Hand-over after the visit to the machining plant

The customer runs rows of machine tools and wants a floor-mounted six-axis industrial robot arm to load them, move parts and deburr. Coolant and chips get everywhere, and hoses on the outside of their present arms get torn off. All motors and cables must therefore be inside. With the other enquiries I count on 1,000 arms a year. It is a premium product: tightness and uptime come before price.

What they need:
- Payload 25 kg, reach 1,853 mm to the wrist centre.
- Wrist load: 50 N m about the fourth and fifth axes, 30 N m about the sixth.
- Travel, axes 1 to 6: ±150°, 210° in all, 270° in all, ±180°, ±130°, ±240°.
- Speed: 180, 180, 230, 370, 370 and 750°/s.
- Repeatability ±0.05 mm.
- Mass 210 kg, for their mezzanine floors.
- Protection IP67. Mean power 1 kW, from our present cabinet with 200 V motor outputs.
- The front 500 mm of the forearm, measured back from the wrist centre, must pass a machine hatch 250 mm square.
- Air at 6 bar, eight inputs and two outputs, brought out on the forearm for the tool.
- An axis that overruns at the shoulder, elbow or base must be stopped without wrecking a casting.
- Motors changed on site, with the arm left standing.

It must fit:
- their pedestals: four M16 bolts on a 298 mm square;
- their grippers: ISO 9409-1-50-4-M6.

On our side: we are a machine builder with our own machining and assembly. Large hollow pieces cannot carry permanent steel tooling at this volume. Our boring head does not reach large seats that lie deep inside a piece.

The designer's answer:

**What the stretched arm asks**

The reach sets the skeleton. I put the shoulder 75 mm ahead of the turning axis, make the upper arm 905 mm, and set the forearm 120 mm above the elbow and 865 mm long. Stretched out, that is 75 + 905 + √(120² + 865²) = 1,853 mm.

The payload weighs 245 N. At 50 N m its centre lies 204 mm ahead of the wrist centre. The elbow (J3) then carries 245 N × 1.076 m = 264 N m, plus about 124 N m for some 21 kg of forearm and wrist at 0.6 m. With a few more for the elbow housing that is close to 400 N m, so I take a 412 N m reducer. For the shoulder (J2) I estimate 1,218 N m with the arm level. A 1,225 N m reducer just covers it, and a larger one would add mass. That thin margin stays open: the links must be weighed before release, and if they ask more, J2 needs the larger one.

**Cables on one side, torque on the other**

The main choice is how J2 and J3 are held. A one-sided joint is narrower, but the harness has to cross it. The bundle is 20 mm thick and needs loops of 60 mm radius to wind and unwind, so it wants a 140 mm passage at J2; at J3 it is 17 mm thick, in loops of 44 mm, and wants 105 mm. The J2 reducer has a 46 mm hole, and its input gear fills that.

So each link sits between two cheeks. The reducer drives on the right. On the left a hollow stub shaft, bolted to the cheek, carries a thin ball bearing, with a 158 mm passage at J2 and 130 mm at J3. The stub slides in its bearing, so the two sides do not fight over width when the arm warms up.

This also solves the motor change. With the stub shaft out, the J2 motor, 165 mm over its corners, passes through the 170 mm bearing. The J3 motor, 132 mm, passes through a 140 mm one.

J1 gets a hollow reducer with the harness in a tube up the middle. Its 2 kW motor stands 90 mm off centre and drives through 20 and 70 teeth. With the reducer's 36.75 the ratio is 128.6.

**A wrist without motors in it**

A J6 motor behind the flange does not fit: it is 110 mm long without its shaft and reducer, and the flange is 100 mm from the wrist centre. Three motors at the elbow with nested shafts would fill J4's axis, where the tool's air and signal lines must pass. So of these three only J4's motor stays in the elbow. J5's and J6's lie along the forearm, one under each side cover.

All three drive through a spur pair and a hypoid set, whose pinion passes beside the axis and leaves its middle free:

| Axis | Motor × ratio × efficiency | Gives | Needs |
|---|---|---|---|
| J4 | 1.27 × 71.0 × 0.69 | 62 N m | 50 N m |
| J5 | 1.91 × 57.6 × 0.73 | 80 N m | 71 N m |
| J6 | 1.27 × 36.3 × 0.73 × 0.98 | 33 N m | 30 N m |

J6's torque crosses the J5 axis by a shaft and two mitre gears, 0.98 efficient, so J5 has to react it. A load 30 N m off J6's axis and 50 N m from the wrist centre has 40 N m left along the flange axis, and 40 + 30 / 0.98 = 71 N m. J4's efficiency is for a tooth friction of 0.05; at 0.08, as taken for J5 and J6, it still gives 53 N m. J4's pinion pushes with 50 N m / 29.4 mm = 1.7 kN, which goes into a pair of 40° angular bearings.

**Castings, covers and the base**

Turret, upper arm, elbow housing and forearm are closed hollow shapes with ribs and bosses inside. A welded steel wall of 4 mm weighs 31 kg/m² and still needs thick machined rings let in. The upper arm's 8 mm aluminium wall weighs 22 kg/m². At 1,000 a year I cast these four in A356 with sand cores and age them to T6. Aluminium also carries the motors' heat out of a sealed arm.

The domed covers are open, drafted shells, so simple gravity dies pay for them. The small gear carriers are investment cast. Shafts, stubs and clamp plates are turned from C45, with hardened, ground tracks where lip seals run.

The deep reducer and bearing seats in the two drums lie beyond the boring head. They are finish-milled and gauged, the reducer's to H8.

Class 12.9 screw heads would dent A356. Steel rings or plates spread them at J1 to J4.

The base is cast the same way. Any tilt of it is magnified at the tool, and aluminium has 70 GPa against grey iron's 110. Where iron would do with walls of 7 mm, these are 7 × 110 / 70 = 11 mm thick; they grow inward, where there is room round J1's gears. The foot bends with the cube of its thickness, so 38 mm do for iron's 33. The base weighs about 19 kg. In iron it would weigh 41 kg, and the arm 224 kg, more than the brief allows. The four M16 bolts are tightened to 70 kN, at which their washers press on the foot with 155 MPa.

**When an axis runs past its end**

J1 has a stop blade of 42CrMo4, 15 mm thick and 22 mm wide at its root. At a flow stress of 850 MPa it bends over at 850 × 15 × 22² / 4 = 1,540 N m, which loads the turret's lug to 150 MPa of its 180 MPa proof stress. A door in the skirt gives access for a new one.

J2 meets plastic buffers. The 1,150 J that J1's blade takes would, over their 12 mm, be 96 kN or more: before release the castings must be reckoned for it, or J2 given a stop that yields further. At J3 a steel dog crushes an aluminium pad: 80 kN over 5 mm takes 400 J. On its 100 mm radius that is 8,000 N m, so the J4 bearings have to be inspected afterwards. J4, J5 and J6 have no stops of their own and rely on the controller.

**Keeping coolant out and oil in**

Covers press a 1 mm nitrile gasket to 0.85 mm. Most fixed pilots have O-rings, the rest sealant, and turning joints have lip seals. The large reducers run in grease, the hypoid and mitre gears in oil. In the forearm a cast dam on each side keeps that oil from the motors, with rubber saddles where the pinion carrier passes through. The saddles' corners depend on a bead of sealant, so every arm gets a leak test.

**The harness**

Between ties the wires lie loose in a braid. At J1 they twist at most 170° over 0.73 m, or 233°/m; at J4 200° over 0.8 m, or 250°/m. The air hose bears 300°/m. At J2, J3 and J4 the bundle has two, three and one slack loops. Four plug pairs and an air fitting under the left elbow cover split the harness, so that it can be drawn back out of either stub shaft. It remains a wearing part.

**Building and servicing**

Base, J1 reducer and motor come first, then the turret, the cable tube, the lower harness and the lower plates. The upper arm is lowered between the cheeks with its reducer in. Its clamp plate, motor and stub shaft follow. The elbow goes into the fork the same way. The forearm is bolted on while still empty, because the driver has to work inside it. Then come the wrist drives, the wrist, the upper harness and the covers.

J4's motor comes out through the elbow's rear cover, J5's and J6's under the forearm covers. J1's goes in from below, so the robot must be lifted off its pedestal to change it. Lowered and tilted, this motor would pass the 212 × 226 mm opening behind the connector plate, but the leads are too short to hang that plate aside. They must be lengthened; how their slack lies clear of the motor has to be worked out.

**Against the brief**

- Payload: to be tested. J2 has 1,225 N m for an estimated 1,218, and J3 410 N m for about 400.
- Reach: met, 1,853 mm.
- Wrist load: met, as in the table.
- Travel: met, with ±170°, 240°, 303°, ±200°, ±145° and ±270° for the ±150°, 210°, 270°, ±180°, ±130° and ±240° asked.
- Speed: J2, J4, J5 and J6 are met one at a time; the fastest motor turns at 4,830 rpm of 6,000. J1 and J3 need 3,860 and 4,030 rpm, to be confirmed with the motor supplier. J5 and J6 at full speed in the adding sense would ask 6,780 rpm of J6's motor, so the controller must slow that move to 6,000 / 6,780 = 0.88 of full speed. That is no miss: the brief, like the trade's data sheets, gives each axis its own speed, and J6 alone asks 750 / 6 × 36.3 = 4,540 rpm.
- Repeatability: to be tested. The mitre gears' play of 2.3 minutes of arc is the weak spot: 122 mm off J6's axis it gives 0.08 mm. All the wrist gears' play must be summed, and they must be shimmed closer if need be.
- Mass: not shown yet, as 202 kg of the 210 is an estimate. The first arm must be weighed complete, and any excess taken out of the castings.
- IP67 and 1 kW mean power: to be tested.
- 200 V motor outputs: met in voltage, all six motors are 200 V types. Whether the cabinet also gives J2's 15.5 A has to be checked.
- Hatch: met. The forearm is 216 mm wide over the connector hood and at most 128 mm high, in a hatch of 250.
- Motors and cables inside: met, up to the plugs on the base and under that hood.
- Air and signals on the forearm: met, in the same place: a 6 mm hose for the 6 bar, and a socket with the eight inputs and two outputs.
- Overrun: to be tested, on the blade, buffers and pads, once J2's sum is done.
- Motor change: met for five axes; missed for J1. The brake leaves with the motor, and a prop that slips would drop the arm on the fitter. So before the J2 or J3 motor is loosened, the link is laid against a stop that its own weight presses it on, and strapped there so that nobody lifts it. J2 goes back onto its rear buffer, with the forearm upright. Even 1,218 N m put only 6.4 kN on it, at 190 mm from the axis, and behind its 12 mm lies the casting. J3 goes down onto its dog, with the upper arm leaning back 30°; 400 N m put 4 kN on a pad that yields at 80. A dead axis is lowered there on a hoist with its brake released. If the brake sticks, or the link would have to go over the top, as a J2 that leans forward must, it stays on the hoist where it is, and nobody stands under it. Before a wrist motor is loosened, the tool comes off, or it could swing down. The model below doesn't have the longer leads behind the connector plate yet; they must be in it before release.
- Pedestal and gripper: met, with four 18 mm holes on a 298 mm square, and four M6 on a 50 mm circle inside a 63 mm rim.
- Price: not costed.

design.py (build123d, millimetres) builds the pieces and their assembly, and ends with product, the parts list, where each made piece names the folder of its shop programs. Its other words: bodies: what moves as one, the first standing still; joins: how the copies of a body hold; joints: a tree, each at 0 in the pose drawn; couples: gears, screws, belts and cables; order: each copy with the way it comes from, and how far; show: about six seconds of the product at work; stands: false if it is held, hung or bolted down; mounted: what a wall, door or bench holds; yearly: how many are made in a year; spec: the ratings, loads, sizes and flows of such a product; drives: what moves each axis; tools: tool points with their payload; harnesses: wires and cables with their ends, holds and runs, cut to length; tolerances: datums, sizes and fits that matter, by piece. Part 1 of 5:

FILE: design.py
"""Six-axis industrial robot arm, 25 kg payload, 1,853 mm reach, with all motors and cables inside."""

import math
from bisect import bisect
from collections import defaultdict, namedtuple
from functools import cache
from itertools import accumulate

from build123d import *


# ------------------------------------------------------------------ axes
# Each link has a frame of its own: X forward, Y to the robot's left, Z up.
SHOULDER_X, SHOULDER_Z = 75, 650
ARM_LENGTH, ELBOW_OFFSET, FOREARM_LENGTH, FLANGE_X = 905, 120, 865, 100
POSE = {"J1": -33, "J2": -39.5, "J3": -21.3, "J4": 0, "J5": 20, "J6": 0}
RANGE = {"J1": (-170, 170), "J2": (-100, 140), "J3": (-83, 220), "J4": (-200, 200), "J5": (-145, 145), "J6": (-270, 270)}
ANCHOR_DEPTH = 24  # the anchor screws reach this far into the bed that the robot stands on
BASE = Pos(0, 0, ANCHOR_DEPTH) * Rot(0, 0, -90)
TURRET = BASE * Rot(0, 0, POSE["J1"])
ARM = TURRET * Pos(SHOULDER_X, 0, SHOULDER_Z) * Rot(0, POSE["J2"], 0)
ELBOW = ARM * Pos(0, 0, ARM_LENGTH) * Rot(0, -POSE["J3"], 0)
FOREARM = ELBOW * Pos(0, 0, ELBOW_OFFSET) * Rot(POSE["J4"], 0, 0)
WRIST = FOREARM * Pos(FOREARM_LENGTH, 0, 0) * Rot(0, POSE["J5"], 0)
LEFT, RIGHT = 1, -1
GASKET, SEAM = 1, 0.85  # gasket sheet, and what is left of it under a cover

# ------------------------------------------------------------------ features
PITCH = {3: 0.5, 4: 0.7, 5: 0.8, 6: 1, 8: 1.25, 10: 1.5, 12: 1.75, 16: 1.5, 20: 1.5, 36: 1.5}
TAP_DRILL = {3: 2.5, 4: 3.3, 5: 4.2, 6: 5, 8: 6.8, 10: 8.5, 12: 10.2, 16: 14.5, 20: 18.5}
CLEAR = {3: 3.4, 4: 4.5, 5: 5.5, 6: 6.6, 8: 9, 10: 11, 12: 13.5, 16: 18}
DRILL_POINT = math.tan(math.radians(20)) / 2  # length of a 140 degree point, in diameters
LEAD_IN, PRESS = 0.5, 0.02  # chamfer; interference of a bearing ring on steel, or of one that is also clamped
WARM_PRESS = {80: 0.05, 175: 0.1, 215: 0.1}  # outer ring: its interference in aluminium, which outgrows it by 0.04% at 60 C; the casting is warmed to fit it
SLIDE = 0.03  # off a journal on which a bearing floats, g6
RING_SLOPE = math.tan(math.radians(20))  # of an O-ring's lead-in, ISO 3601-2

# A seat is a Location on a face, with its z axis pointing out of the metal.
Holes = namedtuple("Holes", "seat points d depth kind")  # kind: "drill", "ream", "tap" (blind), "tap through", "spot" (ends in the drill's point) or "flat"
Bore = namedtuple("Bore", "seat steps lead_in", defaults=[(LEAD_IN, LEAD_IN)])  # steps: (diameter, depth), from the mouth inward; lead_in: (width, length)


def on_x(x, y=0, z=0, way=1):
    """A seat that looks along X; its points are (y, z) if it looks forward, (-y, z) if back."""
    return Plane((x, y, z), (0, way, 0), (way, 0, 0)).location


def on_y(y, x=0, z=0, way=LEFT):
    """A seat that looks along Y; its points are (x, z) if it looks right, (x, -z) if left."""
    return Plane((x, y, z), (1, 0, 0), (0, way, 0)).location


def on_z(z, x=0, y=0, way=1):
    """A seat that looks along Z; its points are (x, y) if it looks up, (x, -y) if down."""
    return Plane((x, y, z), (1, 0, 0), (0, 0, way)).location


def radial(angle, radius, y):
    """A seat on a drum about Y, that many degrees up from the front."""
    return Rot(0, -angle, 0) * on_x(radius, y)


def sideways(points, way):
    """Points (x, z) of the side view, as a seat that looks that way has them."""
    return [(x, -way * z) for x, z, *_ in points]


def up(height):
    return Pos(0, 0, height)


OVER = Rot(180, 0, 0)


def polar(radius, angle, x=0, y=0):
    return x + radius * math.cos(math.radians(angle)), y + radius * math.sin(math.radians(angle))


def circle_of(count, diameter, start=0):
    return [polar(diameter / 2, start + 360 * k / count) for k in range(count)]


def corners(width, height, x=0, y=0):
    return [(x + u * width / 2, y + v * height / 2) for u, v in ((1, 1), (-1, 1), (-1, -1), (1, -1))]


def spots(holes, height=0):
    return [holes.seat * Pos(x, y, height) for x, y in holes.points]


def through(holes, height, thickness):
    """The clearance holes that go with tapped ones, in a wall whose outer face lies that high over them."""
    return Holes(holes.seat * up(height), holes.points, CLEAR[holes.d], thickness, "drill")


def port(seat, depth, sunk=5):
    """A lubricant port: spot face, thread for its plug, and the passage behind."""
    return Holes(seat * up(sunk), [(0, 0)], 16, sunk, "flat"), Holes(seat, [(0, 0)], 10, 10, "tap"), Holes(seat, [(0, 0)], TAP_DRILL[10], depth, "flat")


def witness(seat):
    """One of two holes, across a joint, that stand in line at its zero. They fix the motor's turn; the encoder's recorded reading fixes the rest."""
    return Holes(seat * up(1), [(0, 0)], 3, 4, "spot")


# The room of an O-ring, which is squeezed by a fifth and fills 70% of it
Gland = namedtuple("Gland", "inner outer width cord")


def on_pilot(d, cord):
    """A step in a bore's mouth, round the pilot that goes into it."""
    return Gland(d, round(d + 1.6 * cord, 1), round(1.4 * cord, 1), cord)


def in_bore(d, cord):
    """A groove or step on a pilot, inside the bore that it goes into."""
    return Gland(round(d - 1.6 * cord, 1), d, round(1.4 * cord, 1), cord)


def in_face(d, cord):
    return Gland(d, round(d + 2.8 * cord, 1), round(0.8 * cord, 1), cord)


def mouth_step(gland, below=0):
    return gland.outer, below + gland.width


def ring_lead_in(gland):
    """Width and length; it is twice as long as the ring is squeezed."""
    return 0.4 * gland.cord * RING_SLOPE, 0.4 * gland.cord


def pilot_step(gland, seat):
    """An O-ring's step at a bore's far end, or in its shoulder."""
    return Bore(seat, [mouth_step(gland)], ring_lead_in(gland))


def groove(gland, seat):
    pad(disc(gland.outer) - disc(gland.inner), seat, -gland.width, 0, Mode.SUBTRACT)


def polygon(*points):
    return Face(Wire.make_polygon([(x, y, 0) for x, y in points]))


def hexagon(across):
    return polygon(*circle_of(6, across / math.cos(math.radians(30))))


def disc(diameter, x=0, y=0):
    return Face(Wire.make_circle(diameter / 2, Plane((x, y, 0))))


def belt(*circles):
    """The face inside a belt laid counterclockwise round circles (x, y, radius)."""
    pairs = list(zip(circles, circles[1:] + circles[:1]))
    normals = [math.degrees(math.atan2(b[1] - a[1], b[0] - a[0]) - math.acos((a[2] - b[2]) / math.dist(a[:2], b[:2]))) for a, b in pairs]
    edges = []
    for k, ((x, y, r), (x2, y2, r2)) in enumerate(pairs):
        start, sweep = normals[k - 1], (normals[k] - normals[k - 1]) % 360
        edges.append(Edge.make_three_point_arc(*(polar(r, start + f * sweep, x, y) for f in (0, 0.5, 1))))
        edges.append(Edge.make_line(polar(r, normals[k], x, y), polar(r2, normals[k], x2, y2)))
    return Face(Wire(edges))


def rounded(width, height, radius, x=0, y=0):
    return belt(*((u, v, radius) for u, v in corners(width - 2 * radius, height - 2 * radius, x, y)))


def slot(a, b, width):
    return belt((*a[:2], width / 2), (*b[:2], width / 2))


def inset(circles, by):
    return belt(*((x, y, r - by) for x, y, r in circles))


def lay(sketch, axis, at):
    """A sketch laid square to an axis: (y, z) across X, (x, z) across Y, (x, y) across Z, or over a seat."""
    if isinstance(axis, Location):
        return axis * up(at) * sketch
    return {"X": Plane.YZ.offset(at), "Y": Plane.XZ.offset(-at), "Z": Plane.XY.offset(at)}[axis] * sketch


def pad(sketch, axis, start, end, mode=Mode.ADD):
    """Extrudes a sketch from start to end along an axis."""
    way = Plane(axis).z_dir if isinstance(axis, Location) else Vector(*(float(axis == a) for a in "XYZ"))
    return extrude(lay(sketch, axis, min(start, end)), abs(end - start), dir=way, mode=mode)


def blend(axis, sections, ruled=False, mode=Mode.ADD):
    """Lofts through sections (place along the axis, sketch)."""
    return loft([lay(sketch, axis, at) for at, sketch in sections], ruled=ruled, mode=mode)


def spin(profile, seat=Location(), mode=Mode.ADD):
    """Revolves a closed profile of (diameter, z) about a seat's axis."""
    return revolve(seat * (Plane.XZ * polygon(*((d / 2, z) for d, z in profile))), Axis(seat.position, Plane(seat).z_dir), mode=mode)


def rod(*profile):
    """Closes an outer profile along the axis."""
    return [(0, profile[0][1]), *profile, (0, profile[-1][1])]


def reaming_drill(d):
    return round(d - (0.2 if d < 13 else 0.5), 1)


def drill(*patterns):
    for holes in patterns:
        d, depth = holes.d, holes.depth
        profile = rod((d, 0), (d, -depth))
        if holes.kind == "tap":
            core, floor = TAP_DRILL[d], depth + 2 * PITCH[d]
            profile[-1:] = [(core, -depth), (core, -floor), (0, -floor - core * DRILL_POINT)]
        if holes.kind == "spot":
            profile[-1] = (0, -depth - 0.3 * d)
        if holes.kind == "ream":
            core = reaming_drill(d)
            profile[-1:] = [(core, -depth), (core, -depth - 1), (0, -depth - 1 - core * DRILL_POINT)]
        tool = spin(profile, mode=Mode.PRIVATE)
        add([spot * tool for spot in spots(holes)], mode=Mode.SUBTRACT)


def bore(*bores):
    for seat, steps, (width, length) in bores:
        mouth = steps[0][0]
        profile, top = [(mouth + 2 * width, 0)], length
        for d, depth in steps:
            profile, top = profile + [(d, -top), (d, -depth)], depth
        spin(rod(*profile), seat, Mode.SUBTRACT)


def oval(x0, x1, half, n, mid=None, lean=(0, 0)):
    """A full oval from x0 to x1, 2 * half wide at mid. Before and behind mid it has a fullness n (2 an ellipse, 6 nearly square) and flanks that lean."""
    mid, edges = (x0 + x1) / 2 if mid is None else mid, []
    for reach, side, slope, n in zip((x1 - mid, x0 - mid), (-1, 1), lean, n if isinstance(n, tuple) else (n, n)):
        turns = [k * math.pi / 400 for k in range(401)]
        rise = [math.sin(t) ** (2 / n) if 0 < k < 400 else 0 for k, t in enumerate(turns)]
        fine = [Vector(mid + reach * r, side * (half - slope * abs(reach) * r) * math.copysign(abs(math.cos(t)) ** (2 / n), math.cos(t))) for t, r in zip(turns, rise)]
        run = [0, *accumulate((b - a).length for a, b in zip(fine, fine[1:]))]
        marks = [(bisect(run, s := run[-1] * k / 14) - 1, s) for k in range(1, 14)]
        points = [fine[0], *(fine[i] + (fine[i + 1] - fine[i]) * ((s - run[i]) / (run[i + 1] - run[i])) for i, s in marks), fine[-1]]
        ways = [Vector(way * reach, -side * slope * abs(reach)).normalized() * (run[-1] / 14) for way in (1, -1)]
        edges.append(Edge.make_spline(points, ways, parameters=list(range(15)), scale=False))
    return Face(Wire(edges))


def creases(part, inside, angle=12):
    """The edges of a part at which two faces meet at an angle, and whose middle passes the test inside(point)."""
    faces = defaultdict(list)
    for face in part.faces():
        for edge in face.edges():
            faces[edge].append(face)
    return [e for e, pair in faces.items() if len(pair) == 2 and inside(e @ 0.5) and pair[0].normal_at(e @ 0.5).get_angle(pair[1].normal_at(e @ 0.5)) > angle]


def near(a, b):
    return abs(a - b) < 0.01


# ------------------------------------------------------------------ outer shapes: base
FOOT, FOOT_HEIGHT, FOOT_BOLTS = 343, 38, 298
FOOT_WAIST = 335  # between the round bosses at its corners
BASE_HEIGHT, BASE_SHOULDER, BASE_REAR = 333, 293, -210
COLUMN = ((124, 99, 40), (20, 82, 63), (-108, 113, 28), (-108, -113, 28), (20, -82, 63), (124, -99, 40))
COLUMN_TAPER, BOX_WIDTH, NOSE_WIDTH = 6.5, 247, 106


@cache
def base_skin():
    with BuildPart() as skin:
        blend("Z", [(0, inset(COLUMN, 0)), (BASE_HEIGHT, inset(COLUMN, COLUMN_TAPER))], ruled=True)
        spin([(304, BASE_HEIGHT), (400, BASE_HEIGHT), (400, BASE_SHOULDER - 4)], mode=Mode.SUBTRACT)
        for side in (LEFT, RIGHT):
            notch = [(x, side * y, 6) for x, y in ((152, NOSE_WIDTH / 2 + 6), (190, NOSE_WIDTH / 2 + 6), (190, 160), (126, 160), (126, 100))[::side]]
            blend("Z", [(BASE_SHOULDER, inset(notch, 0)), (BASE_HEIGHT, inset(notch, -1.5))], ruled=True, mode=Mode.SUBTRACT)
        half = ((BOX_WIDTH / 2 - 14 + COLUMN_TAPER, -20, 14), (BOX_WIDTH / 2 - 14, BASE_SHOULDER - 14, 14))
        pad(belt(*half, *((-y, z, r) for y, z, r in half[::-1])), "X", BASE_REAR, -100)
        split(bisect_by=Plane.XY)
        for width, (x, y) in [(FOOT_WAIST, (0, 0))] + [(FOOT - FOOT_BOLTS, p) for p in corners(FOOT_BOLTS, FOOT_BOLTS)]:
            plan = (lambda w: disc(w, x, y)) if x else (lambda w: rounded(w, w, 22))
            foot = blend("Z", [(0, plan(width)), (FOOT_HEIGHT if x else FOOT_HEIGHT - 1, plan(width - 1.6))], ruled=True, mode=Mode.PRIVATE)
            add(foot.fillet(5, foot.edges().group_by(Axis.Z)[-1]))
    return skin.part


# ------------------------------------------------------------------ outer shapes: turret and shoulder covers
TURRET_Z, FLOOR_Z = 335, 455
CHEEK_R, CHEEK_Y = 132, 237
CHEEK_INNER = {LEFT: 183, RIGHT: -202}
BOWL = ((TURRET_Z, -5, 168), (355, -3, 176), (378, 8, 196), (402, 22, 220), (430, 34, 244), (470, 48, 270), (515, 62, 294), (560, 72, 318))  # z, centre x, radius
TURRET_FLANKS = ((-122, 545), (-184, 400), (-184, 300), (166, 300), (168, 430), (180, 520))  # x, z: down the back and up the front
BUFFER_FRONT = Pos(156, 0, 404) * Rot(0, 47, 0) * Rot(0, 0, 90)
BUFFER_REAR = Pos(-114, 0, 490) * Rot(0, 0, 90)
BUFFER_LENGTH, BUFFER_WIDTH, BUFFER_HEIGHT = 150, 26, 12
BUFFER_ENDS = [(way * (BUFFER_LENGTH - BUFFER_WIDTH) / 2, 0) for way in (-1, 1)]
LUG_Y, LUG_Z, LUG_PITCH = 205, 367, 130
CHEEK_PAD = on_x(211, 199, SHOULDER_Z)
BACK_BOSSES = [on_x(x, 208, z, -1) for x, z in ((-68, 706), (-91, 624))]


def bowl(less=0, mode=Mode.ADD):
    rings = [*BOWL, *((z, SHOULDER_X, r) for z, r in ((660, 360), (800, 400)))]
    blend("Z", [(z, Pos(x, 0) * Rot(0, 0, 180) * disc(2 * (r - less))) for z, x, r in rings], mode=mode)


def turret_side(by=0):
    """The turret as seen from the side."""
    with BuildSketch() as side:
        with BuildLine():
            top = ThreePointArc(*(polar(CHEEK_R, angle, SHOULDER_X, SHOULDER_Z) for angle in (-13.25, 90, 154.3)))
            FilletPolyline(top @ 1, *TURRET_FLANKS, top @ 0, radius=60)
        make_face()
        if by:
            offset(amount=-by)
    return side.face()


def saddle(more=0):
    """Cuts the room in which the upper arm swings: a trough between the cheeks, open behind and with a slope in front."""
    y0, y1 = CHEEK_INNER[RIGHT] - more, CHEEK_INNER[LEFT] + more
    with BuildPart() as trough:
        pad(inset(((400, FLOOR_Z + 60, 60), (400, 900, 60), (-400, 900, 60), (-400, 680, 60), (-85, FLOOR_Z + 60, 60)), -more), "Y", y0, y1)
        fillet([e for e in trough.edges() if near(e.start_point().Y, e.end_point().Y)], 36 + more)
    add(trough.part, mode=Mode.SUBTRACT)
    pad(belt((-60, 110, 110 + more), (60, 110, 110 + more)), BUFFER_FRONT * Rot(90, 0, 0), -110, 90, Mode.SUBTRACT)


@cache
def turret_skin():
    with BuildPart() as skin:
        pad(turret_side(), "Y", -CHEEK_Y - 25, CHEEK_Y + 25)
        bowl(mode=Mode.INTERSECT)
        fillet(creases(skin.part, lambda p: p.Z > TURRET_Z + 1 and abs(p.Y) < CHEEK_Y + 24), 8)
        pad(polygon(*corners(800, 2 * CHEEK_Y)), "Z", 0, 900, Mode.INTERSECT)
        saddle()
        fillet(creases(skin.part, lambda p: p.Z > TURRET_Z + 5 and CHEEK_INNER[RIGHT] - 1 < p.Y < CHEEK_INNER[LEFT] + 1), 5)
        for side in (LEFT, RIGHT):
            blend("Y", [(side * 125, slot((-LUG_PITCH / 2, LUG_Z + 2), (LUG_PITCH / 2, LUG_Z + 2), 62)), (side * LUG_Y, slot((-LUG_PITCH / 2, LUG_Z), (LUG_PITCH / 2, LUG_Z), 34))], ruled=True)
        blend(CHEEK_PAD, [(-14, slot((0, -19), (0, 19), 30)), (0, slot((0, -19), (0, 19), 24))], ruled=True)
        for seat in BACK_BOSSES:
            spin(rod((26, -32), (23, -1), (21, 0)), seat)
        blend(BUFFER_REAR, [(-45, slot((-64, 0), (64, 0), 34)), (0, slot((-64, 0), (64, 0), 28))], ruled=True)
    return skin.part


# height over the joint, radius about J2, then rear corner, lower edge and front corner as circles (x, z, radius) from J2
SHOULDER_CROWN = ((0, CHEEK_R, (-149, -122, 32), (-22, -72, 150), (64, -166, 30)), (9, 128.5, (-141, -113, 32), (-22, -66, 143), (61, -157, 30)),
                  (20, 117, (-128, -106, 31), (-21, -60, 132), (53, -147, 30)), (36, 85, (-100, -99, 30), (-19, -55, 111), (27, -132, 30)),
                  (45, 60, (-82, -94, 28), (-18, -55, 96), (7, -122, 28)))


def shoulder_outline(row=0, by=0):
    _, top, *lower = SHOULDER_CROWN[row]
    return Pos(SHOULDER_X, SHOULDER_Z) * inset(((0, 0, top), *lower), by)


@cache
def shoulder_cover_skin(side):
    with BuildPart() as skin:
        blend("Y", [(side * (CHEEK_Y + SEAM + row[0]), shoulder_outline(k)) for k, row in enumerate(SHOULDER_CROWN)])
    return skin.part


# ------------------------------------------------------------------ outer shapes: upper arm and elbow covers
DRUM_END = {LEFT: 180, RIGHT: -199}
DRUM = ((132, DRUM_END[RIGHT]), (132, -170), (131, -142), (125, -122), (120, -100), (119, -60), (119, 0), (119, 60), (120, 100), (124, 125), (125, 150), (125, DRUM_END[LEFT]))  # radius, y
# z, rear x, front x, half width, fullness in front and behind
TRUNK = ((10, -110, 110, 150, (3, 4)), (90, -116, 105, 153, (3.3, 5)), (170, -111, 91, 149, (3.5, 6)), (250, -106, 77, 141, (3.6, 6.5)), (330, -103, 68, 138, (3.7, 6.5)),
         (410, -102, 66, 141, (3.7, 6)), (490, -104, 69, 149, (3.7, 5.5)), (570, -106, 72, 157, (3.6, 5)), (650, -103, 69, 160, (3.6, 4.5)), (730, -100, 66, 160, (3.6, 4)))
FORK_INNER, FORK_Y, FORK_R = 133, 170, 125
FORK_HEEL, HEEL_R = (-19, 654), 90
FORK_SIDE = ((0, ARM_LENGTH, FORK_R), (*FORK_HEEL, HEEL_R))
CROTCH = ((FORK_INNER, 1100), (FORK_INNER, 692), (88, 672), (52, 606))  # y, z of the gap's left half
SCOOP_FRONT = Pos(67, 0, 400) * Rot(0, -8, 0)
SCOOP_REAR = Pos(-48, 0, 584) * Rot(0, 55, 0)  # it leaves room for the stroke of the J3 stop
ARM_PAD = on_y(152, -10, 220)
ELBOW_CROWN = ((0, 0), (10, 0.7), (22, 6), (31, 17), (35, 30))  # height over the joint, inset


def trunk(wall=0):
    blend("Z", [(z, oval(x0 + wall, x1 - wall, half - wall, n, 0)) for z, x0, x1, half, n in TRUNK])


def fork_cheek(side, wall=0):
    """One leg of the fork, full on its inner side."""
    with BuildPart() as cheek:
        pad(inset(FORK_SIDE, wall), "Y", side * (55 + wall), side * (FORK_Y + 30))
        fillet(cheek.edges().group_by(Axis.Y)[0 if side == LEFT else -1], 65 - wall)
    return cheek.part


def crotch(more=0):
    """Cuts the gap of the fork, and the scoops that the forearm folds into."""
    with BuildSketch() as gap:
        Polygon(*CROTCH[::-1], *((-y, z) for y, z in CROTCH), align=None)
        for (_, z), radius in zip(CROTCH[1:], (20, 40, 70)):
            fillet([v for v in gap.vertices() if near(v.Y, z)], radius)
        if more:
            offset(amount=more)
    pad(gap.sketch, "X", -200, 200, Mode.SUBTRACT)
    pad(disc(2 * (150 + more), 150, 0), SCOOP_FRONT, -90 if more else -20, 300, Mode.SUBTRACT)
    pad(rounded(160 + 2 * more, 206 + 2 * more, 45 + more, -80, 0), SCOOP_REAR, -120, 90 + more, Mode.SUBTRACT)


@cache
def arm_skin():
    with BuildPart() as skin:
        with BuildSketch(Plane((0, 0, 0), (0, 0, -1), (1, 0, 0))):
            with BuildLine():
                flank = Spline(*DRUM, tangents=((0, 1), (0, 1)))
                Polyline(flank @ 1, (0, DRUM_END[LEFT]), (0, DRUM_END[RIGHT]), flank @ 0)
            make_face()
        revolve(axis=Axis.Y)
        trunk()
        fillet([e for e in skin.edges() if all(-190 < p.Y < 175 and 15 < p.Z < 200 for p in (e @ 0, e @ 0.5, e @ 1))], 30)
        add([fork_cheek(LEFT), fork_cheek(RIGHT)])
        fillet(creases(skin.part, lambda p: 50 < abs(p.Y) < FORK_Y - 1 and 500 < p.Z < TRUNK[-1][0] - 1), 20)
        pad(polygon(*corners(400, 2 * FORK_Y + 200)) - polygon(*corners(500, 2 * FORK_Y)), "Z", 400, 1100, Mode.SUBTRACT)
        crotch()
        fillet(creases(skin.part, lambda p: abs(p.Y) < 60 and p.Z > 590 and p.X > 0), 6)
        blend(ARM_PAD, [(h, slot((-19, 0), (19, 0), width)) for h, width in ((-16, 72), (-7, 44), (0, 28))])
    return skin.part


@cache
def elbow_cover_skin(side):
    with BuildPart() as skin:
        blend("Y", [(side * (FORK_Y + SEAM + h), inset(FORK_SIDE, by)) for h, by in ELBOW_CROWN])
    return skin.part


# ------------------------------------------------------------------ outer shapes: elbow housing
ELBOW_END, ELBOW_R, ELBOW_BELLY = 130, 119, -80
NOSE_X, NOSE_D = 166, 162
HATCH = Rot(0, -50, 0) * Pos(50, 0, 121)  # joint of the rear cover: x runs up the slope
HATCH_HALF, HATCH_WIDTH, HATCH_LEAN = 116, 110, 0.16
HATCH_CROWN = ((0, 0, 0), (9, 3, 2), (24, 22, 9), (38, 52, 22), (46, 82, 40))  # height, inset along the slope, inset across
CAP_AT, CAP_Y = (147, 67), 107  # the cap stays between the cheeks of the fork
CAP_SEAT, CAP_BOSS = on_y(CAP_Y, *CAP_AT), ((*CAP_AT, 16), (80, 66, 12), (104, 26, 8))
J4_FILLER_X = 121
J4_FILLER_SEAT = on_y(-96, J4_FILLER_X, ELBOW_OFFSET, RIGHT)
ELBOW_PAD = on_z(206, 92, 0)


def hatch_outline(along=0, across=None):
    return oval(along - HATCH_HALF, HATCH_HALF - along, HATCH_WIDTH - (along if across is None else across), 3.6, lean=(HATCH_LEAN, -HATCH_LEAN))


def neck(wall=0):
    """The body from the rear cover's joint to the nose."""
    rows = ((Pos(10, 0, 86) * Rot(0, -70, 0), 127, 106, 3.4, 0.12), (Pos(88, 0, 100) * Rot(0, -84, 0), 104, 91, 2.6, 0.05),
            (Pos(132, 0, 117) * Rot(0, -90, 0), 86, 82, 2.05, 0), (Pos(NOSE_X, 0, ELBOW_OFFSET) * Rot(0, -90, 0), NOSE_D / 2, NOSE_D / 2, 2, 0))
    loft([HATCH * hatch_outline(wall), *(at * oval(wall - half, half - wall, width - wall, n, lean=(lean, -lean)) for at, half, width, n, lean in rows)])


def belly(more=0):
    pad(polygon((-112 - 2 * more, -ELBOW_R - 5), (114 + 2 * more, -ELBOW_R - 5), (85 + more, ELBOW_BELLY + more), (-72 - more, ELBOW_BELLY + more)), "X", -150, 150, Mode.SUBTRACT)


@cache
def elbow_skin():
    with BuildPart() as skin:
        pad(Rot(0, 0, -90) * disc(2 * ELBOW_R), "Y", -ELBOW_END, ELBOW_END)
        neck()
        fillet(creases(skin.part, lambda p: abs(p.Y) < ELBOW_END - 1 and abs(math.hypot(p.X, p.Z) - ELBOW_R) < 0.1), 10)
        belly()
        fillet(creases(skin.part, lambda p: p.Z < ELBOW_BELLY + 10 and abs(p.Y) < ELBOW_END - 5), 8)
        blend("Y", [(52, Pos(-1, 14) * inset(CAP_BOSS, -1.5)), (CAP_Y, inset(CAP_BOSS, 0))], ruled=True)
        spin(rod((32, -16), (26, 0)), J4_FILLER_SEAT)
        blend(ELBOW_PAD, [(-18, rounded(84, 84, 14)), (0, rounded(76, 76, 10))], ruled=True)
    return skin.part


@cache
def hatch_skin():
    with BuildPart() as skin:
        blend("Z", [(h, hatch_outline(along, across)) for h, along, across in HATCH_CROWN])
    return skin.part


# ------------------------------------------------------------------ outer shapes: forearm, its covers and the wrist
ROOT_X, SIDE_Y, SIDE_HALF, TIP_REACH = 182, 71, 61, 70
NOTCH_X, NOTCH_Y, NOTCH_CORNER = 750, 45, 12
NOTCH_SCOOP, NOTCH_SCOOP_R = Pos(NOTCH_X, 0, 53) * Rot(0, 29, 0) * on_x(0), 64
# x, half height at the sides, half height in the middle
FOREARM_ROWS = ((ROOT_X, 70, 82), (220, 73, 83), (258, 72, 80), (295, 68, 72), (332, 63, 65), (370, SIDE_HALF, 63))
SHORT_COVER_X = 490
COVER_PLATE, BULGE_Y = 9, 96
BULGE = (205, 725)
FOREARM_PAD = on_z(65, 500, 0)
HOOD_X, HOOD_Y, HOOD_HALF = (372, 484), 120, 31
WRIST_HUB, WRIST_Y, WRIST_FACE, WRIST_NOSE_D = 106, 44, 59.5, 87


def tip_outline(start, by=0):
    """The side view of the forearm's straight part, from x = start to the tip."""
    return inset(((FOREARM_LENGTH + TIP_REACH - SIDE_HALF, 0, SIDE_HALF), (start + 16, SIDE_HALF - 16, 16), (start + 16, 16 - SIDE_HALF, 16)), by)


def side_outline(side, by=0):
    """The outline of a forearm cover."""
    if side == RIGHT:
        return tip_outline(SHORT_COVER_X, by)
    with BuildSketch() as outline:
        with BuildLine():
            tip = FOREARM_LENGTH + TIP_REACH - SIDE_HALF
            half = [(tip, SIDE_HALF), (345, SIDE_HALF), (238, 72), (196, 48)]
            FilletPolyline(*half, *((x, -z) for x, z in half[::-1]), radius=16)
            CenterArc((tip, 0), SIDE_HALF, -90, 180)
        make_face()
        if by:
            offset(amount=-by)
    return outline.face()


def bulge(side, wall=0, start=BULGE[0]):
    foot, crown = SIDE_Y + 5 - wall / 2, BULGE_Y - wall
    blend("Y", [(side * foot, inset(((BULGE[1] - 47, 0, 47), (start + 12, 35, 12), (start + 12, -35, 12)), 0.6 * wall)),
                (side * crown, inset(((BULGE[1] - 72, 0, 33), (start + 34, 25, 8), (start + 34, -25, 8)), wall / 2))], ruled=True)


@cache
def forearm_cover_skin(side):
    with BuildPart() as skin:
        face = side * (SIDE_Y + SEAM)
        blend("Y", [(face + side * h, side_outline(side, by)) for h, by in ((0, 0), (6.5, 0.4), (COVER_PLATE, 2.5))], ruled=True)
        bulge(side, start=BULGE[0] if side == LEFT else SHORT_COVER_X + 3)
    return skin.part


@cache
def forearm_skin():
    with BuildPart() as skin:
        wide = SIDE_Y + 1
        sections = [(x, Face(Wire([Edge.make_three_point_arc((wide, h), (0, crown), (-wide, h)), Edge.make_line((-wide, h), (-wide, -h)),
                                   Edge.make_three_point_arc((-wide, -h), (0, -crown), (wide, -h)), Edge.make_line((wide, -h), (wide, h))]))) for x, h, crown in FOREARM_ROWS]
        blend("X", sections)
        pad(sections[-1][1], "X", sections[-1][0], FOREARM_LENGTH + 100)
        tip = FOREARM_LENGTH + TIP_REACH - SIDE_HALF
        pad(belt((tip, 0, SIDE_HALF + 0.3), (200, 0, 250)), "Y", -SIDE_Y, SIDE_Y, Mode.INTERSECT)
        spin([(NOSE_D - 2, ROOT_X - 1), (NOSE_D - 2, ROOT_X + 4), (240, ROOT_X + 50), (240, ROOT_X - 1)], on_x(0), Mode.SUBTRACT)
        pad(rounded(300, 2 * NOTCH_Y, NOTCH_CORNER, NOTCH_X + 150), "Z", -100, 100, Mode.SUBTRACT)
        for way in (Location(), OVER):
            pad(disc(2 * NOTCH_SCOOP_R, 0, NOTCH_SCOOP_R), way * NOTCH_SCOOP, -40, 5, Mode.SUBTRACT)
        blend(FOREARM_PAD, [(-7, rounded(76, 72, 13)), (0, rounded(70, 66, 10))], ruled=True)
    return skin.part


@cache
def hood_skin():
    with BuildPart() as skin:
        x0, x1 = HOOD_X
        blend("Y", [(BULGE_Y, rounded(x1 - x0, 2 * HOOD_HALF, 6, (x0 + x1) / 2)), (HOOD_Y, rounded(x1 - x0 - 28, 2 * HOOD_HALF - 4, 5, (x0 + x1) / 2 + 13))], ruled=True)
    return skin.part


@cache
def wrist_skin():
    with BuildPart() as skin:
        pad(disc(WRIST_HUB), "Y", -WRIST_Y, WRIST_Y)
        pad(disc(WRIST_NOSE_D), "X", 0, WRIST_FACE)
    return skin.part


# ------------------------------------------------------------------ standard parts
HEAD = {3: (5.5, 2.5), 4: (7, 3), 5: (8.5, 4), 6: (10, 5), 8: (13, 6), 10: (16, 8), 12: (18, 10), 16: (24, 14)}  # ISO 4762: head, key
WASHER = {5: (5.3, 17, 2), 6: (6.4, 22, 4), 8: (8.4, 28, 4), 16: (17, 30, 3)}  # bore, outside, thickness
SHIM = 0.5  # nominal; each is picked, in steps of 0.05, to set a mesh
DOWEL_TIGHT, DOWEL_SLIP = -0.02, 0.03  # reamed holes, from the dowel's size
DOWEL_POSITION, DOWEL_FLOAT = 0.05, 0.5  # the zone of a reamed hole; the room each way of a dowel in its slot


@cache
def make_screw(d, length):
    head, key = HEAD[d]
    with BuildPart() as screw:
        spin(rod((0.8 * d, -length), (d, 0.1 * d - length), (d, 0), (head, 0), (head, 0.9 * d), (head - 0.2 * d, d)))
        with BuildSketch(Plane.XY.offset(d)):
            RegularPolygon(key / 2, 6, major_radius=False)
        extrude(amount=-0.55 * d, mode=Mode.SUBTRACT)
    return screw.part


@cache
def make_ring(inner, outer, height):
    with BuildPart() as ring:
        spin([(inner, 0), (outer, 0), (outer, height), (inner, height)])
    return ring.part


@cache
def make_shim(d, outside, thickness=SHIM):
    return make_ring(d + 0.1, outside - 0.1, thickness)  # DIN 988


@cache
def make_dowel(d, length):
    with BuildPart() as dowel:
        spin(rod((0.8 * d, 0), (d, 0.1 * d), (d, length - 0.1 * d), (0.8 * d, length)))
    return dowel.part


@cache
def make_bearing_ring(d, outside, width, outer):
    wall, pitch, edge = (outside - d) / 2, (outside + d) / 2, 0.3
    ball = min(0.5 * wall, 0.6 * width)
    seat, land, way = (outside, pitch + 0.4 * wall, -1) if outer else (d, pitch - 0.4 * wall, 1)
    with BuildPart() as ring:
        spin([(land, 0), (seat + way * 2 * edge, 0), (seat, edge), (seat, width - edge), (seat + way * 2 * edge, width), (land, width)])
        track = [(pitch + 2 * r, width / 2 + z) for r, z in circle_of(8, ball + (0 if outer else 0.04), 22.5)]
        spin(track, mode=Mode.ADD if outer else Mode.SUBTRACT)
    return ring.part


@cache
def make_seal(d, outside, width):
    """DIN 3760 lip seal, its lip drawn a little into the shaft; the air side lies on z = 0."""
    section = ((0.93, 0), (1, 0.1), (1, 0.9), (0.93, 1), (0.74, 1), (0.74, 0.3), (0.36, 0.3), (0.4, 0.95), (0.2, 0.95), (-0.02, 0.72), (0.18, 0.3), (0.2, 0))
    with BuildPart() as seal:
        spin([(d + a * (outside - d), b * width) for a, b in section])
    return seal.part


@cache
def make_o_ring(gland):
    """Drawn round, as it is before it is squeezed; its gland begins at z = 0 and runs toward -z."""
    with BuildPart() as ring:
        with Locations((0, 0, -gland.width / 2)):
            Torus((gland.inner + gland.outer) / 4, gland.cord / 2)
    return ring.part


SUNK_SCREW, SUNK_HEAD = (3, 10), 6.72  # ISO 10642


@cache
def make_countersunk_screw():
    d, length = SUNK_SCREW
    with BuildPart() as screw:
        spin(rod((0.8 * d, -length), (d, 0.1 * d - length), (d, (d - SUNK_HEAD) / 2), (SUNK_HEAD, 0)))
        pad(hexagon(2), "Z", -1.2, 0, Mode.SUBTRACT)
    return screw.part


@cache
def make_grease_plug():
    with BuildPart() as plug:
        spin(rod((9, -8), (10, -7.5), (10, 0), (14, 0), (14, 3)))
        pad(polygon(*circle_of(6, 5.8)), "Z", -2, 3, Mode.SUBTRACT)
    return plug.part


@cache
def make_flush_plug(d, length):
    with BuildPart() as plug:
        spin(rod((d - 1, -length), (d, 0.5 - length), (d, -0.5), (d - 1, 0)))
        pad(hexagon(d / 2), "Z", -length / 2, 0, Mode.SUBTRACT)
    return plug.part


END_CAP = (40, 7)


def make_end_cap():
    d, width = END_CAP
    with BuildPart() as cap:
        spin([(0, 0), (d - 1, 0), (d, 0.5), (d, width - 1), (d - 1, width), (d - 4, width), (d - 4, 2), (0, 2)])
    return cap.part


def key_section(shaft, width, over):
    """A key or keyway (DIN 6885) on +x, reaching that far over the shaft."""
    return polygon((0, -width / 2), (shaft / 2 + over, -width / 2), (shaft / 2 + over, width / 2), (0, width / 2))


KEY = {10: (3, 1.2, 1.4), 14: (5, 2, 2.3), 19: (6, 2.5, 2.8), 24: (8, 3, 3.3)}  # shaft: width, key over the shaft, keyway over the bore


def keyway(shaft, start, end):
    pad(key_section(shaft, KEY[shaft][0] + 0.03, KEY[shaft][2]), "Z", start, end, Mode.SUBTRACT)


# ------------------------------------------------------------------ servo motors
# The flange face lies on z = 0 and the shaft points to +z; the power socket is on +x, the encoder socket on +y.
Motor = namedtuple("Motor", "name frame corner flange pilot circle screw shaft collar reach end_screw length brake encoder encoder_d")
J1_MOTOR = Motor("J1", 100, 132, 11, 95, 115, 8, 19, 12, 36.5, 6, 186, 32, 22, 56)
J2_MOTOR = Motor("J2", 130, 165, 12, 110, 145, 8, 24, 8, 48, 8, 190, 34, 24, 64)
J3_MOTOR = Motor("J3", 100, 132, 10, 95, 115, 8, 19, 6, 36.5, 6, 140, 28, 20, 56)
J6_MOTOR = Motor("J6", 60, 80, 6, 50, 70, 5, 14, 5, 25, 5, 110, 26, 18, 40)
J4_MOTOR = J6_MOTOR._replace(name="J4", reach=16.5)
J5_MOTOR = J6_MOTOR._replace(name="J5", shaft=10, length=128)
SOCKET_HEIGHT, ENCODER_SOCKET, PILOT_LENGTH = 13, 7, 5
BRACKET_PITCH = 14


def motor_bolts(motor):
    return circle_of(4, motor.circle, 45)


def motor_gland(motor):
    return on_pilot(motor.pilot, 1.5)


def stator_end(motor):
    return motor.brake + motor.encoder - motor.length


def shaft_thread(motor):
    return Holes(up(motor.reach), [(0, 0)], motor.end_screw, 2.5 * motor.end_screw + 2, "tap")


J2_BRACKET = Holes(on_z(J2_MOTOR.encoder - J2_MOTOR.length, 0, -41, -1) * Rot(0, 0, 90), [(0, 0), (BRACKET_PITCH, 0)], 5, 9, "tap")


@cache
def make_stator(m):
    end = stator_end(m)
    with BuildPart() as stator:
        with BuildSketch():
            Rectangle(m.frame, m.frame)
            Circle(m.corner / 2, mode=Mode.INTERSECT)
            with Locations(*motor_bolts(m)):
                Circle(CLEAR[m.screw] / 2, mode=Mode.SUBTRACT)
        extrude(amount=-m.flange)
        with BuildSketch():
            RegularPolygon(m.frame / 2 - 0.5, 8, major_radius=False, rotation=22.5)
        extrude(amount=end)
        spin(rod((m.pilot - 0.03, 0), (m.pilot - 0.03, PILOT_LENGTH - LEAD_IN), (m.pilot - 1, PILOT_LENGTH)))
        pad(rounded(2 * SOCKET_HEIGHT, 22, 2, m.frame / 2), "Z", end, end + 18)
        gap = 0.6 * m.frame
        spin(rod((m.shaft + 6.06, PILOT_LENGTH), (m.shaft + 6.06, -m.flange), (gap + 1, -m.flange), (gap + 1, end + 6), (m.shaft + 0.06, end + 6), (m.shaft + 0.06, end)), mode=Mode.SUBTRACT)
    return stator.part


@cache
def make_rotor(m):
    end, gap, plate = stator_end(m), 0.6 * m.frame, 0.62 * m.frame
    code = m.encoder / 2 - m.length
    with BuildPart() as rotor:
        spin(rod((m.shaft - 1, m.reach), (m.shaft, m.reach - 0.5), (m.shaft, m.collar), (m.shaft + 6, m.collar), (m.shaft + 6, -m.flange - 0.3), (gap, -m.flange - 0.3),
                 (gap, end + 6.3), (m.shaft, end + 6.3), (m.shaft, end - 3), (plate, end - 3), (plate, end - 7), (m.shaft, end - 7), (m.shaft, code + 3), (8, code + 3),
                 (8, code), (m.encoder_d - 14, code), (m.encoder_d - 14, code - 1.5)))
        pad(key_section(m.shaft, *KEY[m.shaft][:2]), "Z", m.collar + 2, m.reach - 2)
        drill(shaft_thread(m))
    return rotor.part


@cache
def make_brake(m):
    end, outside, room = stator_end(m), m.frame - 6, 0.62 * m.frame + 3
    with BuildPart() as brake:
        spin([(room, end), (outside, end), (outside, end - m.brake + 1), (outside - 2, end - m.brake), (m.shaft + 2, end - m.brake), (m.shaft + 2, end - 7.3), (room, end - 7.3)])
        if m == J2_MOTOR:
            drill(J2_BRACKET)
    return brake.part


@cache
def make_encoder(m):
    top, d = m.encoder - m.length, m.encoder_d
    with BuildPart() as encoder:
        spin([(d - 6, top), (d, top), (d, 3 - m.length), (d - 6, -m.length), (0, -m.length), (0, 4 - m.length), (d - 6, 4 - m.length)])
        pad(rounded(14, 11, 1, 0, m.encoder / 2 + 1 - m.length), "Y", d / 2 - 2.5, d / 2 + ENCODER_SOCKET)
    return encoder.part


# ------------------------------------------------------------------ cycloidal reducers
# The carrier's output face lies on z = 0, the motor's side toward -z. Each unit's own lip seal, between case and carrier, closes its grease room on the output side.
Reducer = namedtuple("Reducer", "name outside body output length flange_front flange_back case_circle case_count case_screw out_circle out_count out_screw recess hollow")
J1_REDUCER = Reducer("J1", 250, 200, 160, 73, 31, 53, 228, 12, 10, 122, 12, 12, 62, 62)
J2_REDUCER = Reducer("J2", 221, 182, 150, 80, 25, 50, 202, 16, 10, 124, 12, 12, 96, 46)
J3_REDUCER = Reducer("J3", 159, 130, 106, 65, 20, 42, 145, 16, 6, 85, 12, 10, 64, 38)
SLEEVE_Z, SLEEVE_D, SLEEVE_BEARING = -81, 90, (-68, -58)
CENTRE_GEAR_BOLTS = Holes(on_z(SLEEVE_Z, way=-1), circle_of(6, 76), 6, 14, "tap")


def case_bolts(r):
    """The threads that the case is bolted to."""
    return Holes(up(-r.flange_back), circle_of(r.case_count, r.case_circle, 180 / r.case_count), r.case_screw, 2 * r.case_screw + 3, "tap")


def case_gland(r):
    return on_pilot(r.body, 2)


def plate_gland(r):
    return in_bore(r.recess, 2)


def output_bolts(r):
    return Holes(Location(), circle_of(r.out_count, r.out_circle, 15), r.out_screw, r.out_screw + 6, "tap")


def disc_room(r):
    """Top and bottom of the room for the lobed discs."""
    return -r.length / 3, -r.length * 2 / 3 - 2


def carrier_posts(r):
    return circle_of(6, (r.output + r.hollow) / 2 + (14 if r == J1_REDUCER else 0))


def make_reducer_case(r):
    top, bottom = disc_room(r)
    pilot, race, pins = r.body - 0.04, r.output + 0.1, r.output + 12
    with BuildPart() as case:
        spin([(race, -6), (r.body - 2, -6), (r.body - 2, -r.flange_front), (r.outside, -r.flange_front), (r.outside, -r.flange_back), (pilot, -r.flange_back),
              (pilot, 1 - r.length), (pilot - 2, -r.length), (race, -r.length), (race, bottom - 12), (pins, bottom - 6), (pins, top + 6), (race, top + 12)])
        pad(Sketch([disc(5, *p) for p in circle_of(24, pins)]), "Z", bottom + 1, top - 1)
        drill(through(case_bolts(r), r.flange_back - r.flange_front, r.flange_back - r.flange_front))
    return case.part


def make_reducer_carrier(r):
    top, bottom = disc_room(r)
    d, cone = r.output - 0.04, r.output + 11.8
    with BuildPart() as carrier:
        spin(rod((d - 2, 0), (d, -1), (d, top + 12), (cone, top + 6.05), (cone, top)))
        spin(rod((cone, bottom), (cone, bottom - 6.05), (d, bottom - 12), (d, -r.length)))
        pad(Sketch([disc(r.output / 9, *p) for p in carrier_posts(r)]), "Z", bottom, top)
        bore(Bore(Location(), [(r.recess, 6), (r.hollow, r.length)] if r.recess > r.hollow else [(r.hollow, r.length)]))
        if r == J1_REDUCER:
            bore(Bore(on_z(-r.length, way=-1), [(SLEEVE_D + 0.06, r.length + top + 3)]))
            pad(disc(SLEEVE_D + 8.06), "Z", SLEEVE_BEARING[0] - 0.03, SLEEVE_BEARING[1] + 0.03, Mode.SUBTRACT)
        drill(output_bolts(r))
    return carrier.part


def make_reducer_discs(r):
    top, bottom = disc_room(r)
    with BuildPart() as lobed:
        with BuildSketch(Plane.XY.offset(bottom), Plane((0, 0, (top + bottom) / 2), (-1, 0, 0))):
            with BuildLine():
                rim = [polar(r.output / 2 + (0.8, 3, 0.8, -1.4)[k % 4], k * 90 / 23) for k in range(93)]
                for k in range(0, 92, 2):
                    ThreePointArc(*rim[k:k + 3])
            make_face()
            Circle((SLEEVE_D + 2 if r == J1_REDUCER else r.hollow) / 2, mode=Mode.SUBTRACT)
            with Locations(*carrier_posts(r)):
                Circle(r.output / 18 + 0.02, mode=Mode.SUBTRACT)
        extrude(amount=(top - bottom) / 2)
    return lobed.part


INPUT_GEAR_LENGTH = {"J2": 74, "J3": 60}


def make_input_gear(r, m):
    """The reducer's input gear, in the frame of its motor."""
    tip = INPUT_GEAR_LENGTH[r.name]
    with BuildPart() as gear:
        spin([(m.shaft + 1, m.collar), (r.hollow - 6, m.collar), (r.hollow - 6, tip - 14), (r.hollow - 1, tip - 14), (r.hollow - 1, tip), (CLEAR[m.end_screw], tip),
              (CLEAR[m.end_screw], m.reach + 1), (m.shaft + 0.02, m.reach + 1), (m.shaft + 0.02, m.collar + 0.5)])
        keyway(m.shaft, m.collar, m.reach)
    return gear.part


def make_input_sleeve():
    with BuildPart() as sleeve:
        pad(disc(SLEEVE_D) - disc(J1_REDUCER.hollow), "Z", SLEEVE_Z, disc_room(J1_REDUCER)[0] + 2.8)
        pad(disc(SLEEVE_D + 8) - disc(SLEEVE_D - 8), "Z", *SLEEVE_BEARING)
        drill(CENTRE_GEAR_BOLTS)
    return sleeve.part

# ------------------------------------------------------------------ lapped hypoid sets and ground mitre gears
# A pinion's thrust is the axis's torque on the lever teeth x axial pitch / 2 pi. It goes into two 40 degree bearings, back to back and clamped on both rings.
#       lever   lead   efficiency at a friction   thrust at the     life at half speed                       bending at the thread's
#       mm      deg    of 0.05 and 0.08           allowed 51 N m                                             root, at 150 N m
#   J4  29.4    6.2    0.71  0.61                 1.74 kN           7302 B 30,000 h                          290 MPa
#   J5  36.9    11.3   0.82  0.75                 1.38 kN           7300 B 27,000 h, HK1412 30,000 h         240 MPa
# J6 has the same set as J5, at three fifths of the load.
NEEDLE_BEARING, PINION_WASHER, WHEEL_SEAT = (14, 20, 12), (10, 16, 1.2), 10
RING_WEB, PINION_PITCH_D, ADDENDUM, DEDENDUM, HYPOID_PLAY, CROWNING = 4.5, 15, 1, 1.2, 0.02, 0.15
FLANK_SLOPE = math.tan(math.radians(20))
# ring: its two diameters; offset: between the axes; shoulder, heel, tip: of the pinion and its thread, from the ring's axis; stem: its profile from the journal on;
# hub, key: lengths, at its wheel; pitch_z: of the ring, from the face that it is bolted on
Hypoid = namedtuple("Hypoid", "starts teeth ring offset shoulder heel tip stem bearing washer hub key pitch_z")
J4_HYPOID = Hypoid(1, 36, (70, 92), 26, 47, 42, 24, ((15 + PRESS / 2, 2.5), (14.4, 1.4), (14.4, 0), (20, 0), (20, -3.5)), (15, 42, 13), 0, 10, 8, 60.5)  # undercut DIN 509 E0.6x0.3
WRIST_HYPOID = Hypoid(2, 49, (80, 102), 30, 174.8, 46, 28, ((10 + PRESS / 2, 0), (12, 0), (12, -72), (14, -80), (14, -126.5)), (10, 35, 11), PINION_WASHER[2], 12.5, 10, 4)
HYPOIDS = {"J4": J4_HYPOID, "J5": WRIST_HYPOID, "J6": WRIST_HYPOID}
# by friction alone, eight M6 of class 12.9 pass 235 N m and eight M5 175 N m, against peaks of 150 and 80
J5_RING_BOLTS, J6_RING_BOLTS, SPINDLE_RING_BOLTS, RING_PILOT = circle_of(8, 30, 22.5), circle_of(8, 32, 22.5), circle_of(8, 58, 22.5), 14
# at J6's peak the mitre teeth bear 260 MPa at the root and 1,200 MPa on the flank; their play is 2.3 minutes of arc at the tool
MITRE_MODULE, MITRE_TEETH, MITRE_FACE, MITRE_PLAY = 3, 20, 14, 0.02
MITRE_BACK, MITRE_FRONT, MITRE_OUTSIDE, MITRE_HEXAGON = 34, 21, 62, 21


def ring_mean(h):
    return sum(h.ring) / 4


def mesh_x(h):
    """From the ring's axis, along the pinion, to the middle of the mesh."""
    return math.sqrt(ring_mean(h) ** 2 - h.offset ** 2)


def axial_pitch(h):
    return 2 * math.pi * h.offset / (h.teeth - 2 * h.starts * mesh_x(h) / PINION_PITCH_D)


def pinion_stack(h):
    """From the shoulder to the wheel."""
    return h.washer + 2 * h.bearing[2]


def pinion_thread(h):
    return Holes(up(pinion_stack(h) + h.hub - 0.3), [(0, 0)], 5, 12, "tap")


def key_seat(h):
    return Plane((WHEEL_SEAT / 2, 0, pinion_stack(h) + h.hub / 2 - 0.3), (0, 0, 1), (1, 0, 0)).location


@cache
def make_hypoid_pinion(h):
    """The shoulder lies on z = 0 and the right-hand teeth toward -z; at the tip, a gap lies on +x."""
    end, tip, pitch = pinion_thread(h).seat.position.Z, h.tip - h.shoulder, axial_pitch(h)
    outside, lead = PINION_PITCH_D + 2 * ADDENDUM, h.starts * pitch
    journal, step, heel = h.bearing[0], pinion_stack(h) - 0.3, h.heel - h.shoulder
    flank = [(PINION_PITCH_D / 2 + over, 360 * (pitch / 4 + over * FLANK_SLOPE) / lead) for over in (-DEDENDUM, -DEDENDUM / 2, 0, ADDENDUM / 2, ADDENDUM)]
    with BuildSketch(Plane.XY.offset(tip)) as section:
        with BuildLine():
            for gap in range(0, 360, 360 // h.starts):
                rising = Spline(*(polar(r, gap + a) for r, a in flank))
                falling = Spline(*(polar(r, gap + 360 / h.starts - a) for r, a in flank[::-1]))
                ThreePointArc(polar(flank[0][0], gap - flank[0][1]), polar(flank[0][0], gap), rising @ 0)
                ThreePointArc(rising @ 1, polar(outside / 2, gap + 180 / h.starts), falling @ 0)
        make_face()
    with BuildPart() as pinion:
        spin(rod((WHEEL_SEAT - 1, end), (WHEEL_SEAT, end - 0.5), (WHEEL_SEAT, step), (journal + PRESS / 2, step - 0.5), *h.stem, (outside + 0.4, heel + 0.5), (outside + 0.4, heel)))
        if not h.washer:
            fillet([e for e in pinion.edges().filter_by(GeomType.CIRCLE) if near(e.arc_center.Z, 0) and e.radius < journal / 2], 0.6)
        add(key_seat(h) * make_key(WHEEL_SEAT, h.key), mode=Mode.SUBTRACT)
        drill(pinion_thread(h))
        twist = 360 / lead
        length = Solid.extrude_linear_with_rotation(section.sketch.face(), (0, 0, tip), (0, 0, 1), twist)
        add([up(k) * Rot(0, 0, k * twist) * length for k in range(h.heel - h.tip)])
    return pinion.part


def crown_teeth(h, seat):
    """Cuts a ring's crowned spiral teeth about the pitch plane of a seat; a gap crosses the mean circle on the seat's x axis."""
    pitch = axial_pitch(h)
    base = h.teeth * pitch / (2 * math.pi) * math.cos(math.atan(h.starts * pitch / (math.pi * PINION_PITCH_D)))
    unwound = lambda r: math.degrees(math.tan(a := math.acos(base / r)) - a)
    radii, outlines = [ring_mean(h) + k * (h.ring[1] - h.ring[0] + 3) / 16 for k in range(-4, 5)], []
    for height in (-DEDENDUM, ADDENDUM + 0.1):
        half = lambda r: 360 / h.teeth * (pitch / 4 + height * FLANK_SLOPE + HYPOID_PLAY / 2 + CROWNING * ((r - radii[4]) / (radii[0] - radii[4])) ** 2) / pitch
        a, b = (Edge.make_spline([polar(r, unwound(r) - unwound(ring_mean(h)) + way * half(r)) for r in radii[::way]]) for way in (1, -1))
        outlines.append((height, Face(Wire([a, Edge.make_line(a @ 1, b @ 0), b, Edge.make_line(b @ 1, a @ 0)]))))
    gap = blend("Z", outlines, ruled=True, mode=Mode.PRIVATE)
    add([seat * Rot(0, 0, 360 * k / h.teeth) * gap for k in range(h.teeth)], mode=Mode.SUBTRACT)


def pitch_seat(axis):
    return on_z(HYPOIDS[axis].pitch_z, way=1 if axis == "J4" else -1)


def wrist_ring_gear(axis, bolts, d):
    """Its web lies on z = 0; the teeth look back toward -z."""
    (inner, outer), tips = WRIST_HYPOID.ring, WRIST_HYPOID.pitch_z - ADDENDUM
    with BuildPart() as ring:
        spin([(RING_PILOT, 0), (50, 0), (50, 3), (58, 6.5), (inner, 6.5), (inner, tips), (outer, tips), (outer, 11), (42, 11), (42, RING_WEB), (RING_PILOT, RING_WEB)])
        crown_teeth(HYPOIDS[axis], pitch_seat(axis))
        drill(Holes(up(RING_WEB), bolts, CLEAR[d], RING_WEB, "drill"))
    return ring.part


def make_j5_ring_gear():
    return wrist_ring_gear("J5", J5_RING_BOLTS, 6)


def make_j6_ring_gear():
    return wrist_ring_gear("J6", J6_RING_BOLTS, 5)


def make_j4_ring_gear():
    """Its hub bears on z = 0; the teeth look toward +z."""
    (inner, outer), tips = J4_HYPOID.ring, J4_HYPOID.pitch_z + ADDENDUM
    with BuildPart() as ring:
        spin([(41, 0), (88, 0), (88, 4), (78, 9), (78, tips - 13), (outer, tips - 8), (outer, tips), (inner, tips), (inner, 10), (40.03, 10), (40.03, 0.5)])
        crown_teeth(J4_HYPOID, pitch_seat("J4"))
        drill(Holes(up(10), SPINDLE_RING_BOLTS, CLEAR[6], 10, "drill"))
    return ring.part


def involute(module, teeth, backlash):
    """One flank from root to tip, as (radius, half the tooth's angle)."""
    pitch = module * teeth / 2
    base, root, tip = pitch * math.cos(math.radians(20)), pitch - 1.25 * module, pitch + module
    unwound = lambda r: math.tan(a := math.acos(min(base / r, 1))) - a
    half = (math.pi * module - 2 * backlash) / (4 * pitch) + unwound(pitch)
    start = max(base, root)
    return [(r, math.degrees(half - unwound(r))) for r in [root] * (root < base) + [start, start + 0.4 * (tip - start), tip]]


@cache
def make_mitre_gear():
    """The apex is the origin; the gear lies toward +z."""
    cone = MITRE_MODULE * MITRE_TEETH / math.sqrt(2)
    heel = lambda r, angle: Vector(*polar(r / math.sqrt(2), angle * math.sqrt(2)), (2 * cone - r) / math.sqrt(2))
    flank = involute(MITRE_MODULE, MITRE_TEETH * math.sqrt(2), MITRE_PLAY / 2)
    flank.insert(0, (flank[0][0] - 1, flank[0][1]))
    tooth = [heel(r, -a) for r, a in flank] + [heel(r, a) for r, a in flank[::-1]]
    tooth = [p * (2 * cone / math.sqrt(2) / (p.X + p.Z)) for p in tooth]
    root, toe = heel(flank[1][0], 0), 1 - MITRE_FACE / cone
    with BuildPart() as gear:
        spin(rod((2 * root.X * toe - 3, MITRE_FRONT), (2 * root.X * toe, root.Z * toe), (2 * root.X, root.Z), (2 * root.X - 2, root.Z + 1),
                 (35, root.Z + 1), (35, MITRE_BACK)))
        one = loft([Face(Wire.make_polygon([p * f for p in tooth])) for f in (0.995, toe + 0.005)], ruled=True, mode=Mode.PRIVATE)
        with PolarLocations(0, MITRE_TEETH):
            add(one)
        pad(disc(MITRE_OUTSIDE), "Z", 0, MITRE_BACK, Mode.INTERSECT)
        pad(hexagon(MITRE_HEXAGON), "Z", MITRE_FRONT, MITRE_BACK, Mode.SUBTRACT)
    return gear.part


@cache
def make_key(shaft, length):
    """DIN 6885 A; the shaft's surface is z = 0."""
    width, over, _ = KEY[shaft]
    with BuildPart() as key:
        pad(slot(((width - length) / 2, 0), ((length - width) / 2, 0), width), "Z", over - width, over)
    return key.part


# ------------------------------------------------------------------ connectors and batteries: the panel's outer face is z = 0
POWER_BOLTS, SIGNAL_BOLTS, BATTERY_BOLTS = corners(103, 32), corners(20, 20), corners(74, 84)
BATTERY_DEPTH, CELLS = 36, corners(28, 28)
USER_SOCKET, AIR_UNION = (15, 8, 11), (13, 16, 4)  # nose, its reach, and the hole in it; the socket is low, to leave 30 mm for an angled plug under the hood
ELBOW_RISE, ELBOW_REACH = 26, 17
LID_BOLTS = Holes(up(BATTERY_DEPTH), [(0, 32), (0, -32)], 4, 10, "tap")


def make_power_connector():
    with BuildPart() as connector:
        pad(rounded(113, 43, 4), "Z", 0, 4)
        pad(rounded(93, 41, 5), "Z", 4, 29)
        pad(rounded(85, 33, 2), "Z", 14, 29, Mode.SUBTRACT)
        pad(rounded(78, 32, 2), "Z", -14, 0)
        pad(rounded(78, 26, 2), "Z", 14, 26)
        pad(Sketch([disc(6, x, 19) for x in (-30, 30)]), "Y", -25, 25)
        drill(Holes(up(4), POWER_BOLTS, CLEAR[4], 4, "drill"))
    return connector.part


def make_signal_connector():
    with BuildPart() as connector:
        pad(rounded(27, 27, 3), "Z", 0, 4)
        spin(rod((19.6, -10), (19.6, 4), (22, 4), (22, 21), (18, 21), (18, 10)))
        drill(Holes(up(4), SIGNAL_BOLTS, CLEAR[3], 4, "drill"))
    return connector.part


@cache
def make_bulkhead(nose, reach, passage):
    """A socket or hose union that screws into an M16 x 1.5 hole."""
    with BuildPart() as union:
        spin(rod((12, -13), (12, -8), (16, -8), (16, 0), (nose, 0), (nose, reach)))
        pad(polygon(*circle_of(6, 22)), "Z", 0, 5)
        pad(disc(passage), "Z", -13 if passage < 6 else -1, reach, Mode.SUBTRACT)
    return union.part


def make_air_elbow():
    """An angled hose union; its outlet looks along +x."""
    nose, _, passage = AIR_UNION
    with BuildPart() as elbow:
        add(make_bulkhead(nose, ELBOW_RISE + 3, passage))
        pad(disc(nose), "Z", ELBOW_RISE + 3, ELBOW_RISE + 7)
        pad(disc(nose - 1, 0, ELBOW_RISE), "X", passage / 2 + 0.3, ELBOW_REACH)
        pad(disc(passage + 0.2, 0, ELBOW_RISE), "X", 0, ELBOW_REACH, Mode.SUBTRACT)
    return elbow.part


def make_battery_box():
    with BuildPart() as box:
        pad(rounded(84, 94, 5), "Z", 0, 4)
        pad(rounded(64, 76, 10), "Z", BATTERY_DEPTH - 54, BATTERY_DEPTH)
        drill(Holes(up(BATTERY_DEPTH), CELLS, 26.4, 50, "flat"), Holes(up(4), BATTERY_BOLTS, CLEAR[4], 4, "drill"), LID_BOLTS)
    return box.part


def make_battery_lid():
    with BuildPart() as lid:
        pad(rounded(64, 76, 10), "Z", BATTERY_DEPTH, BATTERY_DEPTH + 4)
        drill(through(LID_BOLTS, 4, 4))
    return lid.part


@cache
def make_cell():
    with BuildPart() as cell:
        spin(rod((26, 0), (26, 48.5), (7, 48.5), (7, 50)))  # IEC LR14
    return cell.part


STANDOFF = 10
STANDOFF_THREAD = Holes(up(STANDOFF), [(0, 0)], 3, 6, "tap")


@cache
def make_standoff():
    with BuildPart() as standoff:
        pad(polygon(*circle_of(6, 6.35)), "Z", 0, STANDOFF)
        pad(disc(3), "Z", -4, 0)
        drill(STANDOFF_THREAD)
    return standoff.part


# ------------------------------------------------------------------ what several made pieces share
def moved(holes, frame):
    return holes._replace(seat=frame * holes.seat)


def dowel_hole(pair):
    """The first dowel of a pair locates, in a round hole."""
    return pair._replace(points=pair.points[:1])
